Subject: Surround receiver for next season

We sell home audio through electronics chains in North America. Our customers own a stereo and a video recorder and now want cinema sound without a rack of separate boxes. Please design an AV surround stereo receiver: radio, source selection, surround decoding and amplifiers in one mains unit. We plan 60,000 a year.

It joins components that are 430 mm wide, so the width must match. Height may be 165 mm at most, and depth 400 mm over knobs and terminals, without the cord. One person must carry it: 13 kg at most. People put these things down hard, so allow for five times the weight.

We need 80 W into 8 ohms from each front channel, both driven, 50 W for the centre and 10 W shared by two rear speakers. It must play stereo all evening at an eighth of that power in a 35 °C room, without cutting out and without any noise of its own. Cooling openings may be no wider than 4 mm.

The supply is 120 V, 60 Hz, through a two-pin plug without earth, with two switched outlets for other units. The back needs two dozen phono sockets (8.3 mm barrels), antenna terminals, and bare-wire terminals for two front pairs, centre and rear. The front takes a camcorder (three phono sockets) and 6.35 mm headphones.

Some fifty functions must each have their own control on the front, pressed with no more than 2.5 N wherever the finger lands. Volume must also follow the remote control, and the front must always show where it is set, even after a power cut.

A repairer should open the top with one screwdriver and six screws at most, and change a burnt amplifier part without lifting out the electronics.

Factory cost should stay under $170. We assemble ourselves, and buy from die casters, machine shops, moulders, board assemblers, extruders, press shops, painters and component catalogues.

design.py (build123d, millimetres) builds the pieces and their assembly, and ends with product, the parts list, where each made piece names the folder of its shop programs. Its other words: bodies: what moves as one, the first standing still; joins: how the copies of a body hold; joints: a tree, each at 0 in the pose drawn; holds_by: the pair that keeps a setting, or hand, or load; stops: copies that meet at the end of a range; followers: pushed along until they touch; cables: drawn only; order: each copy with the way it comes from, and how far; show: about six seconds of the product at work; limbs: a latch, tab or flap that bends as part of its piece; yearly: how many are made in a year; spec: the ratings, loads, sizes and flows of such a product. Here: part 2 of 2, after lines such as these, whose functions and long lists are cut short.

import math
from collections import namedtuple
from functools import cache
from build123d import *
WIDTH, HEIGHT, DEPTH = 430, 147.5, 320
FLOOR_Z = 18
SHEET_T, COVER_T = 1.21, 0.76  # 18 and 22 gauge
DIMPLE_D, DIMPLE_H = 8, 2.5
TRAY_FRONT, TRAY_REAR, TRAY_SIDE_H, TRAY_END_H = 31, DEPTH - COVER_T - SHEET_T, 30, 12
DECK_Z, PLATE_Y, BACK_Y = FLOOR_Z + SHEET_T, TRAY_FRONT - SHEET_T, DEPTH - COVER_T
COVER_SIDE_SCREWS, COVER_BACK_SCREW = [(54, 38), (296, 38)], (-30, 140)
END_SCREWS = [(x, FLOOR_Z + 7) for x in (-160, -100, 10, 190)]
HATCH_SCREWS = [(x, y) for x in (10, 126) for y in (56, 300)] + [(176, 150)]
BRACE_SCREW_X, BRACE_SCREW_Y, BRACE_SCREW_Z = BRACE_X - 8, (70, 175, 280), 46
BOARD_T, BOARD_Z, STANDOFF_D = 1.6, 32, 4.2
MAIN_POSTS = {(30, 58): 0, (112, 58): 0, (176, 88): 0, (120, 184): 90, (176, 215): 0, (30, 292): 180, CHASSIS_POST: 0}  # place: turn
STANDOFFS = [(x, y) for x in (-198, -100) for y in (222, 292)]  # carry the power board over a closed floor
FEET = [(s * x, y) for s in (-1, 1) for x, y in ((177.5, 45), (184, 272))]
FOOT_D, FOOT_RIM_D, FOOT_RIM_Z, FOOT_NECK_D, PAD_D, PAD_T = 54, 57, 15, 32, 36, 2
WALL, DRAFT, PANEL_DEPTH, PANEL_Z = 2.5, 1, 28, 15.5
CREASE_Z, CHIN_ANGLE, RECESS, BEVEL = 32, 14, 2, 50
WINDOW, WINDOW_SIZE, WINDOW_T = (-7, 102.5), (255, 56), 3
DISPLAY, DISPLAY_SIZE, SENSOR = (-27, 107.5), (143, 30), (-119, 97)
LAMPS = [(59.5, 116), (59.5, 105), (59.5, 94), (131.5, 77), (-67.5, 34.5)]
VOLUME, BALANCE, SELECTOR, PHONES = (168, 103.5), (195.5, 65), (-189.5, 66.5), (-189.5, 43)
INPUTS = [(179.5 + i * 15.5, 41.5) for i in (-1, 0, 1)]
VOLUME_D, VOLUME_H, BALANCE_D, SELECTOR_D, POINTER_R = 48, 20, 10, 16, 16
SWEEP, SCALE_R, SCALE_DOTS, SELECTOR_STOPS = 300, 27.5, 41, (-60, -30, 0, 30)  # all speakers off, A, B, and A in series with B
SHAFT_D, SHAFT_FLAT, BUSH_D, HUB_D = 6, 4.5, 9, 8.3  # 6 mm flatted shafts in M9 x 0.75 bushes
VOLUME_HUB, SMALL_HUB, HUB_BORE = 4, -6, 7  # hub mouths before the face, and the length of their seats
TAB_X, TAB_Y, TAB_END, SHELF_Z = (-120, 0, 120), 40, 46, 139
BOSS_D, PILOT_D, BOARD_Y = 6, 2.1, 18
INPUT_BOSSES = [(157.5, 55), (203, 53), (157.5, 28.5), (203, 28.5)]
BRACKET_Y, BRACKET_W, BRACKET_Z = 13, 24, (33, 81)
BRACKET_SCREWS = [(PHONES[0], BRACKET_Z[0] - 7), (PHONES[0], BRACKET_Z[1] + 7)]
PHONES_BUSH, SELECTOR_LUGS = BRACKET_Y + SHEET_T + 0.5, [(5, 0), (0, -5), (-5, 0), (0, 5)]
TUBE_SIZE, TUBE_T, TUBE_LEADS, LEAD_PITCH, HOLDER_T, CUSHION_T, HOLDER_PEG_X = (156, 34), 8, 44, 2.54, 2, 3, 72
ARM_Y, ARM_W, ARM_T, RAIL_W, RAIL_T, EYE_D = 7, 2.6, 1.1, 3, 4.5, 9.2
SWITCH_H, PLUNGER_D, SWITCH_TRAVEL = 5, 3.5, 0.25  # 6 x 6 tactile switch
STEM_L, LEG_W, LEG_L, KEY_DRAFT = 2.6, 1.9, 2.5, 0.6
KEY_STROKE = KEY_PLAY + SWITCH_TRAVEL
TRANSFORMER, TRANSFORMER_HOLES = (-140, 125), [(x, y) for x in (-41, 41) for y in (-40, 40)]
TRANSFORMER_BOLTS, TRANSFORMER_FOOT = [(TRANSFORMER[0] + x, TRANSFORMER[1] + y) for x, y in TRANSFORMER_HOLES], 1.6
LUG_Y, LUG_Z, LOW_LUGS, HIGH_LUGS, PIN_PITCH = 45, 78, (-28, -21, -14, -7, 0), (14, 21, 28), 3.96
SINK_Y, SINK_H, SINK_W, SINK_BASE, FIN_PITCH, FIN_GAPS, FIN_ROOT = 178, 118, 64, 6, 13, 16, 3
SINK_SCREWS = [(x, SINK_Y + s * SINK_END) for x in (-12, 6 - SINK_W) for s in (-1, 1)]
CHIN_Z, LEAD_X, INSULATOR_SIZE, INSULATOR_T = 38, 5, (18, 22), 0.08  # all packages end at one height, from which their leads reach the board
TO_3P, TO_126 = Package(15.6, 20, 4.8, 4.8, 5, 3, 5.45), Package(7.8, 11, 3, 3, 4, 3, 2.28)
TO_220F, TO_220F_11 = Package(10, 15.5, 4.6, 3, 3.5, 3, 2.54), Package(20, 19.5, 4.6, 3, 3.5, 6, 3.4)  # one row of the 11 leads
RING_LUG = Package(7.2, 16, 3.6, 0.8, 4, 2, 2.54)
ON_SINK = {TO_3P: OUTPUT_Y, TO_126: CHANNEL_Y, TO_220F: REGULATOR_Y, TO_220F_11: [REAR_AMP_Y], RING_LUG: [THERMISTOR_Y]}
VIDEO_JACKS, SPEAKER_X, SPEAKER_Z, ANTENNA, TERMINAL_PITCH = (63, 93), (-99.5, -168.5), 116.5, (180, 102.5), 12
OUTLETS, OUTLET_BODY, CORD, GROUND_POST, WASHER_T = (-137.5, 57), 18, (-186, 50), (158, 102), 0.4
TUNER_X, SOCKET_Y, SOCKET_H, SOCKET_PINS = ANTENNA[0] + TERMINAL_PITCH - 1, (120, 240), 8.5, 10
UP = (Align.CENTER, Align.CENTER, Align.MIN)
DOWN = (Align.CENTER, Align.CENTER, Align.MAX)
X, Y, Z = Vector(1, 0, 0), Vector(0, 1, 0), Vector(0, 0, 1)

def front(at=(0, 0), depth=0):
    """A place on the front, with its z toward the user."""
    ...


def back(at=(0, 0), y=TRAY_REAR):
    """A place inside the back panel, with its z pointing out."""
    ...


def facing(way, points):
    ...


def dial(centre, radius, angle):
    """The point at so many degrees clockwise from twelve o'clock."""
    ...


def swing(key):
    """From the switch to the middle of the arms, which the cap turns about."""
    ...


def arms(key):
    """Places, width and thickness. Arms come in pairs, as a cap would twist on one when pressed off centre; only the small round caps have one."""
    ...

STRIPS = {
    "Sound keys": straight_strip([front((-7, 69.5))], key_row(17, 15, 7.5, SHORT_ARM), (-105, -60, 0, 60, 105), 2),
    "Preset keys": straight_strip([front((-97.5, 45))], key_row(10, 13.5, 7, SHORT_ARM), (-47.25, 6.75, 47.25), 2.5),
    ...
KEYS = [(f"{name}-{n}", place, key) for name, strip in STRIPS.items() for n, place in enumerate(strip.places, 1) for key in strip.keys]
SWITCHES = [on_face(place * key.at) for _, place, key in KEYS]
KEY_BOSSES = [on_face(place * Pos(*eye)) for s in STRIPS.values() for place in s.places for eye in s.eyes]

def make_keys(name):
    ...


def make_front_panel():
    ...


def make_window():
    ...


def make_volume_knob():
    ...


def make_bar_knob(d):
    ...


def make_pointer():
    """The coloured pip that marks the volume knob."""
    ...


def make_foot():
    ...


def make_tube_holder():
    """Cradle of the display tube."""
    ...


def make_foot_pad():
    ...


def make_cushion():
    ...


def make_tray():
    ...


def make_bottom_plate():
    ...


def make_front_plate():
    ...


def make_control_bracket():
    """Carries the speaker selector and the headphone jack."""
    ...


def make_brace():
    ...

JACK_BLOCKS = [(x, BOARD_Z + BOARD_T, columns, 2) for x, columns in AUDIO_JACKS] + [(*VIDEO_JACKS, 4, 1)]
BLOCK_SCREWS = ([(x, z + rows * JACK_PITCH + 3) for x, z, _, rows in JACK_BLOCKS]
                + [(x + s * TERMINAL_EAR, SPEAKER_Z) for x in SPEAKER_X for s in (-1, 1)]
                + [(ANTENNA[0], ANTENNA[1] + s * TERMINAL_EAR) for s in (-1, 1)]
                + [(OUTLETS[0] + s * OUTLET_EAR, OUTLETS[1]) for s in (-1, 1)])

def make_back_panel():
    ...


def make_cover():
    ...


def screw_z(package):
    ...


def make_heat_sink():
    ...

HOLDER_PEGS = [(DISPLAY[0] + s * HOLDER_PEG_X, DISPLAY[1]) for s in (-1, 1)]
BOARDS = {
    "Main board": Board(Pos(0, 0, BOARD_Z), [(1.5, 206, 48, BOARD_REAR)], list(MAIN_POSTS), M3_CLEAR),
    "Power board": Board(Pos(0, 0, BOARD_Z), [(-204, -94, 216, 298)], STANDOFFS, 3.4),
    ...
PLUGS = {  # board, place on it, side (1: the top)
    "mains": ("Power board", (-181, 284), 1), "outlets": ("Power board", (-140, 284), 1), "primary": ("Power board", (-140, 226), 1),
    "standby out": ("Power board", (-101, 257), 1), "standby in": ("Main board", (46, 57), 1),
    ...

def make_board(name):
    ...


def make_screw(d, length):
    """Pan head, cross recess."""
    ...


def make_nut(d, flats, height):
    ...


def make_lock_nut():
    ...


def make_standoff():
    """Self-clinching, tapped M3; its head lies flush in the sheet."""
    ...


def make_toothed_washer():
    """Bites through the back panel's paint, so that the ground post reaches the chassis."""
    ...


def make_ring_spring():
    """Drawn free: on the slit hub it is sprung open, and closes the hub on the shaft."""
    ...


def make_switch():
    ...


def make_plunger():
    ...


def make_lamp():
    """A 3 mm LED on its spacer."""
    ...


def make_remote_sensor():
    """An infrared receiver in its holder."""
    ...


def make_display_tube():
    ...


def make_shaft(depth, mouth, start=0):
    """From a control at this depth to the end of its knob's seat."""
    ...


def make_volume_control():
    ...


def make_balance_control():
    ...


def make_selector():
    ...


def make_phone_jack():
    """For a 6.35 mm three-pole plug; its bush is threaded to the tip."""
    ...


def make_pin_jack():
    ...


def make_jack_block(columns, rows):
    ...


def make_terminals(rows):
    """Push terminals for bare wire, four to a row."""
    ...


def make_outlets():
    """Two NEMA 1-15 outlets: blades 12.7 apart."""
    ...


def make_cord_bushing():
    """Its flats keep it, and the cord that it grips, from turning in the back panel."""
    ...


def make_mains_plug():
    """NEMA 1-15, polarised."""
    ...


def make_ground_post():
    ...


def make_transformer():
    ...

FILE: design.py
def make_device(package, lift=0):
    """A power package about its screw hole, with its leads down to the main board."""
    chin, foot = package.hole - package.height, BOARD_Z + BOARD_T - screw_z(package)
    with BuildPart() as device:
        with Locations((0, package.hole)):
            Box(package.width, package.height, package.tab, align=(Align.CENTER, Align.MAX, Align.MIN))
        with Locations((0, chin)):
            Box(package.width, -chin - 3.3, package.thick, align=(Align.CENTER, Align.MIN, Align.MIN))
        Hole(1.6)
        with GridLocations(package.pitch, 0, package.leads, 1):
            with Locations((0, chin, LEAD_X - lift + 0.3)):
                Box(0.9, chin - foot, 0.6, align=(Align.CENTER, Align.MAX, Align.MAX))
                Box(0.9, 0.6, 3.5, align=(Align.CENTER, Align.MAX, Align.MAX))
            with Locations((0, foot, LEAD_X - lift)):
                Box(0.75 * package.pitch, 0.5, 3, align=(Align.CENTER, Align.MIN, Align.CENTER))  # solder
    return device.part


def make_insulator():
    """The mica washer under a TO-3P transistor."""
    with BuildPart() as insulator:
        with Locations((0, TO_3P.hole - TO_3P.height / 2)):
            Box(*INSULATOR_SIZE, INSULATOR_T, align=UP)
        Hole(1.6)
    return insulator.part

def make_socket():
    with BuildPart() as socket:
        Box(2.54, 2.54 * SOCKET_PINS, SOCKET_H, align=UP)
        with Locations((0, 0, SOCKET_H)), GridLocations(0, 2.54, 1, SOCKET_PINS):
            Box(0.62, 0.62, 7, align=DOWN, mode=Mode.SUBTRACT)
    return socket.part


def make_header():
    with BuildPart() as header:
        Box(2.54, 2.54 * SOCKET_PINS, 2.54, align=UP)
        with GridLocations(0, 2.54, 1, SOCKET_PINS):
            Box(0.64, 0.64, 6, align=DOWN)
    return header.part


# ---- Where the copies go

FOOT_AT = [Pos(*p) for p in FEET]
SWITCH_AT = [front(p, BOARD_Y) for p in SWITCHES]
CUSHION_AT = [front(p, BOARD_Y - HOLDER_T) for p in HOLDER_PEGS]
VOLUME_AT, SELECTOR_AT, PHONES_AT = front(VOLUME, RECESS + WALL), front(SELECTOR, BRACKET_Y + SHEET_T), front(PHONES, BRACKET_Y + SHEET_T)
SOCKET_AT = [Pos(TUNER_X - 1.27, y, BOARD_Z + BOARD_T) for y in SOCKET_Y]


def on_sink(package, lift=0):
    return [Location(Plane((lift, y, screw_z(package)), Y, X)) for y in ON_SINK[package]]


SCREWS = {
    "Foot screw": facing(-Z, [(*p, FOOT_RIM_Z) for p in FEET]),
    "Bottom screw": facing(-Z, [(*p, FLOOR_Z - SHEET_T) for p in HATCH_SCREWS]),
    "Sink screw": facing(-Z, [(*p, FLOOR_Z) for p in SINK_SCREWS]),
    "Brace screw": facing(-Z, [(BRACE_SCREW_X, y, FLOOR_Z) for y in BRACE_SCREW_Y]),
    "Board screw": facing(Z, [(*p, BOARD_Z + BOARD_T) for p in [*MAIN_POSTS, *STANDOFFS]]),
    "Plate screw": [front(p, PLATE_Y) for p in END_SCREWS + [(BRACE_SCREW_X, BRACE_SCREW_Z)]],
    "Bracket screw": [front(p, PLATE_Y - SHEET_T) for p in BRACKET_SCREWS],
    "Back screw": [back(p, BACK_Y + WASHER_T) for p in END_SCREWS + [(BRACE_SCREW_X, BRACE_SCREW_Z)]],
    "Panel screw": facing(-Z, [(x, TAB_Y, PANEL_Z + 0.1) for x in TAB_X]) + facing(Z, [(x, TAB_Y, SHELF_Z + 1.55) for x in TAB_X]),
    "Cover screw": [at for s in (-1, 1) for at in facing(X * s, [(s * (WIDTH / 2 - DIMPLE_H), *p) for p in COVER_SIDE_SCREWS])] + [back(COVER_BACK_SCREW, DEPTH)],
    "Device screw": [at for package in (TO_126, TO_220F, TO_220F_11, RING_LUG) for at in on_sink(package, package.tab)],
    "Transistor screw": on_sink(TO_3P, INSULATOR_T + TO_3P.tab),
    "Transformer screw": facing(-Z, [(*p, FLOOR_Z) for p in TRANSFORMER_BOLTS]),
    "Block screw": [back(p, BACK_Y) for p in BLOCK_SCREWS],
    "Boss screw": [back(p, BOARD_Y + BOARD_T) for p in KEY_BOSSES + INPUT_BOSSES],
}

if __name__ == "__main__":
    m3x8, m3x10, m4x10, block_screw, boss_screw = (make_screw(*size) for size in ((3, 8), (3, 10), (4, 10), (2.9, 9.5), (2.6, 8)))
    foot, pad, cushion, insulator, pair = make_foot(), make_foot_pad(), make_cushion(), make_insulator(), make_keys("Key pair")
    switch, plunger, lamp, nut, ring, pin_jack = make_switch(), make_plunger(), make_lamp(), make_nut(BUSH_D, 11, 2), make_ring_spring(), make_pin_jack()
    output, bias, regulator = make_device(TO_3P, INSULATOR_T), make_device(TO_126), make_device(TO_220F)
    six_jacks, terminals, socket, header = make_jack_block(3, 2), make_terminals(2), make_socket(), make_header()
    lock_nut, washer, standoff = make_lock_nut(), make_toothed_washer(), make_standoff()
    assembly = Compound(children=[
        Pos() * make_tray(),  # Tray-1
        *[Pos(*p, FLOOR_Z) * standoff for p in STANDOFFS],  # Standoff
        Pos(0, 0, FLOOR_Z - SHEET_T) * make_bottom_plate(),  # Bottom plate-1
        Pos() * make_brace(),  # Brace-1
        Pos() * make_front_plate(),  # Front plate-1
        Pos() * make_control_bracket(),  # Control bracket-1
        Pos() * make_back_panel(),  # Back panel-1
        Pos() * make_cover(),  # Cover-1
        *[at * foot for at in FOOT_AT],  # Foot
        *[at * pad for at in FOOT_AT],  # Foot pad
        front() * make_front_panel(),  # Front panel-1
        front(WINDOW) * make_window(),  # Window-1
        STRIPS["Sound keys"].places[0] * make_keys("Sound keys"),  # Sound keys-1
        STRIPS["Preset keys"].places[0] * make_keys("Preset keys"),  # Preset keys-1
        STRIPS["Tuner keys"].places[0] * make_keys("Tuner keys"),  # Tuner keys-1
        STRIPS["Source keys"].places[0] * make_keys("Source keys"),  # Source keys-1
        STRIPS["Cursor keys"].places[0] * make_keys("Cursor keys"),  # Cursor keys-1
        STRIPS["Power key"].places[0] * make_keys("Power key"),  # Power key-1
        *[at * pair for at in STRIPS["Key pair"].places],  # Key pair
        front(VOLUME) * make_volume_knob(),  # Volume knob-1
        front(dial(VOLUME, POINTER_R, -SWEEP / 2), 2 - VOLUME_H) * make_pointer(),  # Pointer-1
        front(BALANCE) * make_bar_knob(BALANCE_D),  # Balance knob-1
        front(SELECTOR) * make_bar_knob(SELECTOR_D),  # Selector knob-1
        *[front(p, -mouth - 0.3) * ring for p, mouth in ((VOLUME, VOLUME_HUB), (BALANCE, SMALL_HUB), (SELECTOR, SMALL_HUB))],  # Ring spring
        front(DISPLAY, BOARD_Y) * make_tube_holder(),  # Tube holder-1
        *[at * cushion for at in CUSHION_AT],  # Cushion
        front(DISPLAY, BOARD_Y) * make_display_tube(),  # Display tube-1
        *[at * switch for at in SWITCH_AT],  # Switch
        *[at * plunger for at in SWITCH_AT],  # Plunger
        *[front(p, BOARD_Y) * lamp for p in LAMPS],  # LED
        front(SENSOR, BOARD_Y) * make_remote_sensor(),  # Remote sensor-1
        *[front(p, BOARD_Y) * pin_jack for p in INPUTS],  # Pin jack
        VOLUME_AT * make_volume_control(),  # Volume control-1
        VOLUME_AT * make_shaft(RECESS + WALL, VOLUME_HUB),  # Volume shaft-1
        front(BALANCE, BOARD_Y) * make_balance_control(),  # Balance control-1
        front(BALANCE, BOARD_Y) * make_shaft(BOARD_Y, SMALL_HUB, 4),  # Balance shaft-1
        SELECTOR_AT * make_selector(),  # Selector switch-1
        SELECTOR_AT * make_shaft(BRACKET_Y + SHEET_T, SMALL_HUB),  # Selector shaft-1
        PHONES_AT * make_phone_jack(),  # Headphone jack-1
        *[at * nut for at in (front(VOLUME, RECESS), front(SELECTOR, BRACKET_Y), front(PHONES, BRACKET_Y))],  # Bush nut
        BOARDS["Main board"].place * make_board("Main board"),  # Main board-1
        BOARDS["Power board"].place * make_board("Power board"),  # Power board-1
        BOARDS["Display board"].place * make_board("Display board"),  # Display board-1
        BOARDS["Input board"].place * make_board("Input board"),  # Input board-1
        BOARDS["Volume board"].place * make_board("Volume board"),  # Volume board-1
        BOARDS["Tuner board"].place * make_board("Tuner board"),  # Tuner board-1
        BOARDS["Video board"].place * make_board("Video board"),  # Video board-1
        BOARDS["Speaker board"].place * make_board("Speaker board"),  # Speaker board-1
        Pos(*TRANSFORMER, DECK_Z) * make_transformer(),  # Transformer-1
        Pos(0, SINK_Y, DECK_Z) * make_heat_sink(),  # Heat sink-1
        *[at * insulator for at in on_sink(TO_3P)],  # Insulator
        *[at * output for at in on_sink(TO_3P, INSULATOR_T)[::2]],  # NPN transistor
        *[at * output for at in on_sink(TO_3P, INSULATOR_T)[1::2]],  # PNP transistor
        *[at * bias for at in on_sink(TO_126)],  # Bias transistor
        on_sink(TO_220F)[0] * regulator,  # Audio regulator-1
        on_sink(TO_220F)[1] * regulator,  # Logic regulator-1
        on_sink(TO_220F_11)[0] * make_device(TO_220F_11),  # Rear amplifier-1
        on_sink(RING_LUG)[0] * make_device(RING_LUG),  # Thermistor-1
        *[at * socket for at in SOCKET_AT],  # Socket
        *[at * Pos(0, 0, SOCKET_H) * header for at in SOCKET_AT],  # Header
        back(JACK_BLOCKS[0][:2]) * make_jack_block(2, 2),  # Four jacks-1
        *[back(block[:2]) * six_jacks for block in JACK_BLOCKS[1:4]],  # Six jacks
        back(VIDEO_JACKS) * make_jack_block(4, 1),  # Video jacks-1
        *[back((x, SPEAKER_Z)) * terminals for x in SPEAKER_X],  # Speaker terminals
        back(ANTENNA) * Rot(0, 0, 90) * make_terminals(1),  # Antenna terminals-1
        back(OUTLETS) * make_outlets(),  # Outlets-1
        back(CORD) * make_cord_bushing(),  # Cord bushing-1
        Pos(CORD[0] + 50, DEPTH + 18) * make_mains_plug(),  # Mains plug-1
        back(GROUND_POST, BACK_Y) * make_ground_post(),  # Ground post-1
        *[at * m3x8 for at in SCREWS["Foot screw"]],  # Foot screw
        *[at * m3x8 for at in SCREWS["Bottom screw"]],  # Bottom screw
        *[at * m3x8 for at in SCREWS["Sink screw"]],  # Sink screw

        *[at * m3x8 for at in SCREWS["Brace screw"]],  # Brace screw
        *[at * m3x8 for at in SCREWS["Board screw"]],  # Board screw
        *[at * m3x8 for at in SCREWS["Plate screw"]],  # Plate screw
        *[at * m3x8 for at in SCREWS["Bracket screw"]],  # Bracket screw

        *[at * m3x8 for at in SCREWS["Back screw"]],  # Back screw
        *[at * m3x8 for at in SCREWS["Panel screw"]],  # Panel screw
        *[at * m3x8 for at in SCREWS["Cover screw"]],  # Cover screw
        *[at * m3x8 for at in SCREWS["Device screw"]],  # Device screw
        *[at * m3x10 for at in SCREWS["Transistor screw"]],  # Transistor screw
        *[at * m4x10 for at in SCREWS["Transformer screw"]],  # Transformer screw
        *[Pos(*p, DECK_Z + TRANSFORMER_FOOT) * lock_nut for p in TRANSFORMER_BOLTS],  # Lock nut
        *[at * washer for at in SCREWS["Back screw"]],  # Toothed washer
        *[at * block_screw for at in SCREWS["Block screw"]],  # Block screw
        *[at * boss_screw for at in SCREWS["Boss screw"]],  # Boss screw
    ])


def copies(name, last=1, first=1):
    return [f"{name}-{n}" for n in range(first, last + 1)]


def screws(name):
    return copies(name, len(SCREWS[name]))


def put(names, way=None, travel=30):
    names = [names] if isinstance(names, str) else names
    return {"put": names, "from": list(way), "travel": travel} if way else {"put": names}


def made(name, material, finish):
    return {name: {"folder": name.lower().replace(" ", "_"), "material": material, "finish": finish}}


def bought(name, what, finish, material, grams, **more):
    return {name: {"bought": what, "finish": finish, "material": material, "grams": grams, **more}}


def thread(d, pitch, start, end, male=True):
    return [{"male": male, "d": d, "pitch": pitch, "from": [0, 0, start], "to": [0, 0, end]}]


def limb(number, copy, place, key):
    """A key takes up its play and pushes its plunger to the bottom. Its arms bend all along."""
    corners = [(key.at * Pos(*p)).position for p in ((-key.w / 2 - 0.2, -key.h / 2 - 0.2, -BOARD_Y), (key.w / 2 + 0.2, swing(key), 2))]
    pivot, lever = place * key.at * Pos(0, swing(key), -ARM_Y - arms(key)[2] / 2), swing(key) + (PLUNGER_D if key.round else STEM_L) / 2
    return {"name": f"key {number}", "of": copy, "box": [list(map(end, *corners)) for end in (min, max)],
            "at": list(pivot.position), "axis": list(Plane(pivot).x_dir), "range": [0, round(math.degrees(KEY_STROKE / lever), 2)]}


def via(x, y, z, way):
    return ["frame", [x, y, z], list(way)]


def plug(name, way=1, along=0):
    """A cable's end in a connector, or at one of its pins: it leaves (1) or enters (-1)."""
    board, (x, y), side = PLUGS[name]
    place = BOARDS[board].place
    return via(*(place * Pos(x + along, y, BOARD_T / 2 + side * 3)).position, Plane(place).z_dir * side * way)


def lug(x, side):
    return via(TRANSFORMER[0] + x, TRANSFORMER[1] + side * LUG_Y, DECK_Z + LUG_Z, Z)


def cable(d, colour, *through):
    return {"d": d, "finish": f"{colour} plastic", "through": list(through)}


def winding(name, colour, lugs, y):
    """The wires from the transformer's front lugs, past the end of the heat sink, to the main board."""
    return [cable(2, colour, lug(x, -1), via(-90, y, 104 + 2.5 * n, X), via(30, y, 104 + 2.5 * n, X), plug(name, -1, (n - (len(lugs) - 1) / 2) * PIN_PITCH))
            for n, x in enumerate(lugs)]


def to_bracket(name, x, ends):
    """The wires along the left side, from the speaker board to the lugs of a control."""
    return [cable(1.4, "grey", plug(name, 1, 2.5 * (n - (len(ends) - 1) / 2)), via(x + 1.6 * n, 255, 116, -Y), via(x + 1.6 * n, 100, end.Z + 14, -Y), via(*end, -Y))
            for n, end in enumerate(ends)]


CABLES = [
    cable(5, "black", via(CORD[0] + 38, DEPTH + 18, 7, -X), via(CORD[0], DEPTH + 24, 30, Z), via(CORD[0], DEPTH + 6, CORD[1], -Y), via(CORD[0], DEPTH - 12, CORD[1], -Y), plug("mains", -1)),
    *[cable(2.4, colour, plug("outlets", 1, s * PIN_PITCH), via(OUTLETS[0] + s * 9.5, TRAY_REAR - OUTLET_BODY - 5, OUTLETS[1], Y)) for s, colour in ((-1, "white"), (1, "black"))],
    *[cable(2.4, colour, lug(s * 10, 1), via(TRANSFORMER[0] + s * 8, 196, 100, Y - Z), plug("primary", -1, s * PIN_PITCH)) for s, colour in ((-1, "white"), (1, "black"))],
    *winding("high winding", "red", HIGH_LUGS, 62), *winding("low windings", "blue", LOW_LUGS, 56),
    cable(3, "grey", plug("standby out"), via(-80, 225, 70, -Y), via(-80, 75, 70, -Y), via(-50, 50, 70, X), via(20, 50, 66, X), plug("standby in", -1)),
    cable(4, "white", plug("display out"), via(120, 44, 78, -X), via(60, 44, 78, -X), plug("display in", -1)),
    cable(4.5, "grey", plug("volume out"), via(172, 110, 95, Z), via(184, 76, 120, -Y), plug("volume in", -1)),
    cable(3.5, "grey", plug("inputs out"), via(182, 42, 55, -Y), plug("inputs in", -1)),
    cable(3.5, "grey", plug("video out"), via(98, 238, 100, Z), via(78, 255, 120, Y - X), plug("video in", -1)),
    cable(6, "grey", plug("speakers out"), via(60, 298, 76, -X), via(0, 298, 84, Z - 2 * X), via(-62, 298, 130, -X), plug("speakers in", -1)),
    *to_bracket("selector", -206, [(SELECTOR_AT * Pos(*p, -18)).position for p in SELECTOR_LUGS]),
    *to_bracket("phones", -199, [(PHONES_AT * Pos(x, 0, -32)).position for x in (-5, 0, 5)]),
]
LIMBS = [limb(n, *key) for n, key in enumerate(KEYS, 1)]
SWITCH_COPIES, PLUNGER_COPIES = copies("Switch", len(KEYS)), copies("Plunger", len(KEYS))
DEVICES = copies("NPN transistor", 3) + copies("PNP transistor", 3) + copies("Bias transistor", 3) + ["Audio regulator-1", "Logic regulator-1", "Rear amplifier-1", "Thermistor-1"]
AUDIO_BLOCKS = ["Four jacks-1"] + copies("Six jacks", 3)
SOLDERED = {
    "Main board-1": DEVICES + AUDIO_BLOCKS + copies("Socket", 2), "Display board-1": SWITCH_COPIES + copies("LED", 5) + ["Display tube-1", "Remote sensor-1"],
    "Input board-1": copies("Pin jack", 3) + ["Balance control-1"], "Volume board-1": ["Volume control-1"], "Video board-1": ["Video jacks-1"],
    "Tuner board-1": copies("Header", 2) + ["Antenna terminals-1"], "Speaker board-1": copies("Speaker terminals", 2),
}
KNOBS = [("Volume", VOLUME, [0, SWEEP], "Volume control-1"), ("Balance", BALANCE, [-SWEEP / 2, SWEEP / 2], "Balance control-1"),
         ("Selector", SELECTOR, [SELECTOR_STOPS[0], SELECTOR_STOPS[-1]], "Selector switch-1")]
BLACK, ZINC = "#1b1b1d plastic", "zinc steel"
VOLUME_UNIT = "motor potentiometer 4 x 100k, 5 V motor with worm and slip clutch"
BALANCE_UNIT, SWITCH_UNIT = "potentiometer 2 x 20k, MN taper, with centre detent", "tactile switch 6 x 6 x 5, 0.5 N"
SELECTOR_UNIT = "rotary switch, 2 poles, 4 detented positions: off, A, B, A + B, 30 V 0.3 A"
PIECES = [
    *[made(name, "galvanised steel DX51D", ZINC) for name in ("Tray", "Bottom plate", "Brace", "Front plate", "Control bracket")],
    *[made(name, "steel DC01", "#232325 paint") for name in ("Cover", "Back panel")],
    made("Front panel", "ABS V0", BLACK),
    *[made(name, "ABS", BLACK) for name in ("Foot", "Tube holder", "Volume knob", "Balance knob", "Selector knob", *STRIPS)],
    made("Window", "acrylic", "#26262a clear"), made("Pointer", "acrylic", "#c8501e plastic"),
    made("Foot pad", "rubber", "black rubber"), made("Cushion", "foam", "black foam"),
    made("Heat sink", "aluminium 6063-T6", "aluminium"),
    *[made(name, "FR4", "green plastic") for name in BOARDS],
    bought("Display tube", "vacuum fluorescent display, 16 grids, 24 segments, 30 V", "#8f9494 paint", "glass", 70),
    bought("Switch", SWITCH_UNIT, BLACK, "PA6", 0.2), bought("Plunger", SWITCH_UNIT, BLACK, "PA6", 0.03),
    bought("LED", "LED 3 mm on spacer, red 10 mA", "#701410 plastic", "PC", 0.3),
    bought("Remote sensor", "infrared receiver 40 kHz in holder", BLACK, "PC", 1.7),
    bought("Volume control", VOLUME_UNIT, ZINC, "zinc", 60, threads=thread(BUSH_D, 0.75, 0, 7)), bought("Volume shaft", VOLUME_UNIT, "aluminium", "aluminium 6061-T6", 2),
    bought("Balance control", BALANCE_UNIT, ZINC, "zinc", 6), bought("Balance shaft", BALANCE_UNIT, "aluminium", "aluminium 6061-T6", 2),
    bought("Selector switch", SELECTOR_UNIT, ZINC, "zinc", 14, threads=thread(BUSH_D, 0.75, 0, 6)), bought("Selector shaft", SELECTOR_UNIT, "aluminium", "aluminium 6061-T6", 2),
    bought("Headphone jack", "panel jack 6.35 mm, 3 poles", "nickel", "brass C360", 14, inside=BLACK, threads=thread(BUSH_D, 0.75, 0, PHONES_BUSH)),
    bought("Pin jack", "phono socket, upright, on four legs", "nickel", "brass C360", 4, inside=BLACK),
    bought("Bush nut", "panel nut M9 x 0.75", ZINC, "mild steel S235", 0.65, threads=thread(BUSH_D, 0.75, 0, 2, False)),
    bought("Toothed washer", "toothed lock washer DIN 6797 A 3.2", ZINC, "spring steel", 0.05),
    bought("Ring spring", "knob ring clip 8.3", "blackened steel", "spring steel", 0.3, flexible=True),
    bought("Transformer", "mains transformer EI 96, 120 V 320 VA, 39-18-0-18-39 V, 5.5 V centre-tapped, double insulated, with thermal fuse and insulated primary leads",
           "dark grey paint", "mild steel S235", 4600),
    bought("NPN transistor", "transistor NJW3281G, TO-3P", BLACK, "PPS-GF40", 5.5), bought("PNP transistor", "transistor NJW1302G, TO-3P", BLACK, "PPS-GF40", 5.5),
    bought("Insulator", "mica washer TO-3P, 18 x 22 x 0.08, with heat-sink compound on both faces", "#c9c5b8 plastic", "glass", 0.1),
    bought("Thermistor", "NTC thermistor 10k in a ring lug M3", ZINC, "PPS-GF40", 0.8),
    bought("Bias transistor", "transistor BD139, TO-126 insulated", BLACK, "PPS-GF40", 0.8),
    bought("Audio regulator", "regulator L7812, TO-220F", BLACK, "PPS-GF40", 2), bought("Logic regulator", "regulator L7805, TO-220F", BLACK, "PPS-GF40", 2),
    bought("Rear amplifier", "amplifier chip LM2876, TO-220F-11", BLACK, "PPS-GF40", 6),
    bought("Socket", "socket strip 1 x 10, 2.54 mm", BLACK, "PBT-GF30", 1), bought("Header", "angled pin header 1 x 10, 2.54 mm", BLACK, "brass C260", 1),
    *[bought(name, f"phono socket block, {ways}", "nickel", "PBT-GF30", grams, inside=BLACK)
      for name, ways, grams in (("Four jacks", "2 x 2", 14), ("Six jacks", "3 x 2", 20), ("Video jacks", "4 x 1", 14))],
    bought("Speaker terminals", "push terminal block, 8 ways, 7 A", BLACK, "ABS", 30), bought("Antenna terminals", "push terminal block, 4 ways", BLACK, "ABS", 16),
    bought("Outlets", "twin mains outlet NEMA 1-15R, 125 V", BLACK, "PBT-GF30 V0", 22), bought("Mains plug", "moulded mains plug NEMA 1-15P with cord, 125 V 7 A", BLACK, "PVC", 13),
    bought("Cord bushing", "snap-in cord grip grommet, for a double-D hole 11.1 x 9.9", BLACK, "PA6", 1.4),
    bought("Ground post", "ground terminal thumb screw M3", "nickel", "brass C360", 4, threads=thread(3, 0.5, 0, -8)),
    {name: {"bought": "ISO7045 M3x8"} for name in SCREWS},
    {"Cover screw": {"bought": "ISO7045 M3x8", "finish": "blackened steel"}, "Transistor screw": {"bought": "ISO7045 M3x10"}, "Transformer screw": {"bought": "ISO7045 M4x10"},
     "Lock nut": {"bought": "ISO10511 M4"}, "Standoff": {"bought": "STANDOFF M3x14"}, "Block screw": {"bought": "TAPPING 2.9x9.5"}, "Boss screw": {"bought": "TAPPING 2.6x8"}},
]

product = {
    "name": "AV surround stereo receiver",
    "yearly": 60000,
    "pieces": {name: piece for some in PIECES for name, piece in some.items()},
    "bodies": {"frame": ["Tray-1"], "volume": ["Volume knob-1", "Volume shaft-1", "Ring spring-1", "Pointer-1"],
               "balance": ["Balance knob-1", "Balance shaft-1", "Ring spring-2"], "selector": ["Selector knob-1", "Selector shaft-1", "Ring spring-3"],
               **{plunger.lower(): [plunger] for plunger in PLUNGER_COPIES}},
    "joins": [
        *[[part, board, "solder"] for board, parts in SOLDERED.items() for part in parts],
        *[[f"Foot pad-{n}", f"Foot-{n}", "glue"] for n in (1, 2, 3, 4)],  # pads, cushions, holder and window are stuck on with adhesive tape
        *[[c, other, "glue"] for c in copies("Cushion", 2) for other in ("Tube holder-1", "Display tube-1")],
        *[[f"{name} knob-1", f"{name} shaft-1", "press"] for name, *_ in KNOBS],  # pushed on by hand; it is the ring spring that keeps the grip
        *[[f"Ring spring-{n + 1}", f"{name} knob-1", "clamp"] for n, (name, *_) in enumerate(KNOBS)],
        *[[f"Header-{n}", f"Socket-{n}", "press"] for n in (1, 2)],  # spring contacts, which also carry the tuner's supply and signals
        *[[standoff, "Tray-1", "press"] for standoff in copies("Standoff", 4)],
        ["Tube holder-1", "Display board-1", "glue"], ["Window-1", "Front panel-1", "glue"], ["Pointer-1", "Volume knob-1", "glue"], ["Cord bushing-1", "Back panel-1", "snap"],
    ],
    "joints": [
        *[{"name": name.lower(), "type": "hinge", "on": "frame", "moves": name.lower(), "at": [x, 0, z], "axis": [0, 1, 0], "range": turn,
           "holds_by": [unit, f"{name} shaft-1"]} for name, (x, z), turn, unit in KNOBS],
        *[{"name": plunger.lower(), "type": "slide", "on": "frame", "moves": plunger.lower(), "at": [x, BOARD_Y - SWITCH_H, z], "axis": [0, 1, 0],
           "range": [0, SWITCH_TRAVEL]} for plunger, (x, z) in zip(PLUNGER_COPIES, SWITCHES)],
    ],
    "limbs": LIMBS,
    "followers": [{"joint": plunger.lower(), "between": [plunger, key["name"]], "toward": -1} for plunger, key in zip(PLUNGER_COPIES, LIMBS)],
    "stops": [*[{"joint": key["name"], "at": key["range"][1], "between": [key["name"], plunger]} for key, plunger in zip(LIMBS, PLUNGER_COPIES)],
              *[{"joint": plunger.lower(), "at": SWITCH_TRAVEL, "between": [plunger, switch]} for plunger, switch in zip(PLUNGER_COPIES, SWITCH_COPIES)]],
    "cables": CABLES,
    "order": [  # cables are plugged in as their boards go in, and the cord is laid in its bushing before that snaps home
        put("Tray-1"), put(copies("Standoff", 4), -Z),
        put(copies("Foot", 4), -Z), put(screws("Foot screw"), -Z), put(copies("Foot pad", 4), -Z),
        put("Brace-1", Z, 60), put(screws("Brace screw"), -Z),
        {"group": "main", "steps": [put("Main board-1"), put(AUDIO_BLOCKS + copies("Socket", 2), Z)]},
        put("@main", Z, 130), put(copies("Board screw", 7), Z, 110),
        {"group": "amplifier", "steps": [
            put("Heat sink-1"), put(copies("Insulator", 6), X), put(DEVICES, X), put(screws("Transistor screw") + screws("Device screw"), X)]},
        put("@amplifier", Z, 130), put(screws("Sink screw"), -Z),  # only now, with board and sink both fast, are the leads soldered through the hatch
        put("Bottom plate-1", -Z), put(screws("Bottom screw"), -Z),
        put("Transformer-1", Z, 130), put(screws("Transformer screw"), -Z), put(copies("Lock nut", 4), Z, 90),
        put("Power board-1", Z, 110), put(copies("Board screw", 11, 8), Z, 110),
        {"group": "tuner", "steps": [put("Tuner board-1"), put(SOLDERED["Tuner board-1"], -X)]},
        put("@tuner", Z, 110),
        {"group": "video", "steps": [put("Video board-1"), put("Video jacks-1", Z)]},
        {"group": "speakers", "steps": [put("Speaker board-1"), put(copies("Speaker terminals", 2), Z, 40)]},
        {"group": "back", "steps": [
            put("Back panel-1"), put("@video", -Y), put("@speakers", -Y), put("Outlets-1", -Y), put("Cord bushing-1", Y), put("Ground post-1", Y),
            put(copies("Block screw", 9, 5) + copies("Block screw", 13, 12), Y)]},
        put("@back", Y, 80), put(copies("Toothed washer", 5), Y), put(screws("Back screw") + copies("Block screw", 4) + copies("Block screw", 11, 10), Y), put("Mains plug-1", Y),
        put("Front plate-1", -Y), put(screws("Plate screw"), -Y),
        {"group": "controls", "steps": [
            put("Control bracket-1"), put(["Selector switch-1", "Selector shaft-1"], Y, 45), put("Headphone jack-1", Y, 45), put(copies("Bush nut", 3, 2), -Y)]},
        put("@controls", -Y), put(screws("Bracket screw"), -Y),
        {"group": "display", "steps": [
            put("Display board-1"), put(SWITCH_COPIES + PLUNGER_COPIES, -Y), put(copies("LED", 5) + ["Remote sensor-1"], -Y),
            put("Tube holder-1", -Y), put(copies("Cushion", 2), -Y), put("Display tube-1", -Y)]},
        {"group": "inputs", "steps": [put("Input board-1"), put(copies("Pin jack", 3), -Y), put(["Balance control-1", "Balance shaft-1"], -Y)]},
        {"group": "volume unit", "steps": [put("Volume board-1"), put(["Volume control-1", "Volume shaft-1"], Z)]},
        {"group": "front", "steps": [
            put("Front panel-1"), put("Window-1", -Y), put(sorted({copy for copy, *_ in KEYS}), Y, 60),
            put("@display", Y, 60), put("@inputs", Y, 60), put(screws("Boss screw"), Y), put("@volume unit", Y, 70), put("Bush nut-1", -Y)]},
        put("@front", -Y, 80), put(copies("Panel screw", 3), -Z), put(copies("Panel screw", 6, 4), Z),
        {"group": "volume knob", "steps": [put("Volume knob-1"), put(["Pointer-1", "Ring spring-1"], Y)]},
        {"group": "balance knob", "steps": [put("Balance knob-1"), put("Ring spring-2", Y)]},
        {"group": "selector knob", "steps": [put("Selector knob-1"), put("Ring spring-3", Y)]},
        *[put(f"@{name.lower()} knob", -Y) for name, *_ in KNOBS],
        put("Cover-1", Z, 140), put(copies("Cover screw", 2), -X), put(copies("Cover screw", 4, 3), X), put("Cover screw-5", Y),
    ],
    "show": [{"move": {"key 51": LIMBS[50]["range"][1]}, "seconds": 0.4}, {"move": {"key 51": 0}, "seconds": 0.3}, {"light": True, "seconds": 0.8},
             {"move": {"selector": -30}, "seconds": 0.7}, {"move": {"key 39": LIMBS[38]["range"][1]}, "seconds": 0.4}, {"move": {"key 39": 0}, "seconds": 0.3},
             {"move": {"volume": 200}, "seconds": 2}, {"move": {"balance": 60}, "seconds": 0.7}, {"move": {"balance": 0}, "seconds": 0.6}],
    "spec": {"size": [WIDTH, None, HEIGHT], "grams": 10500, "volts": 120, "watts": 240},
}
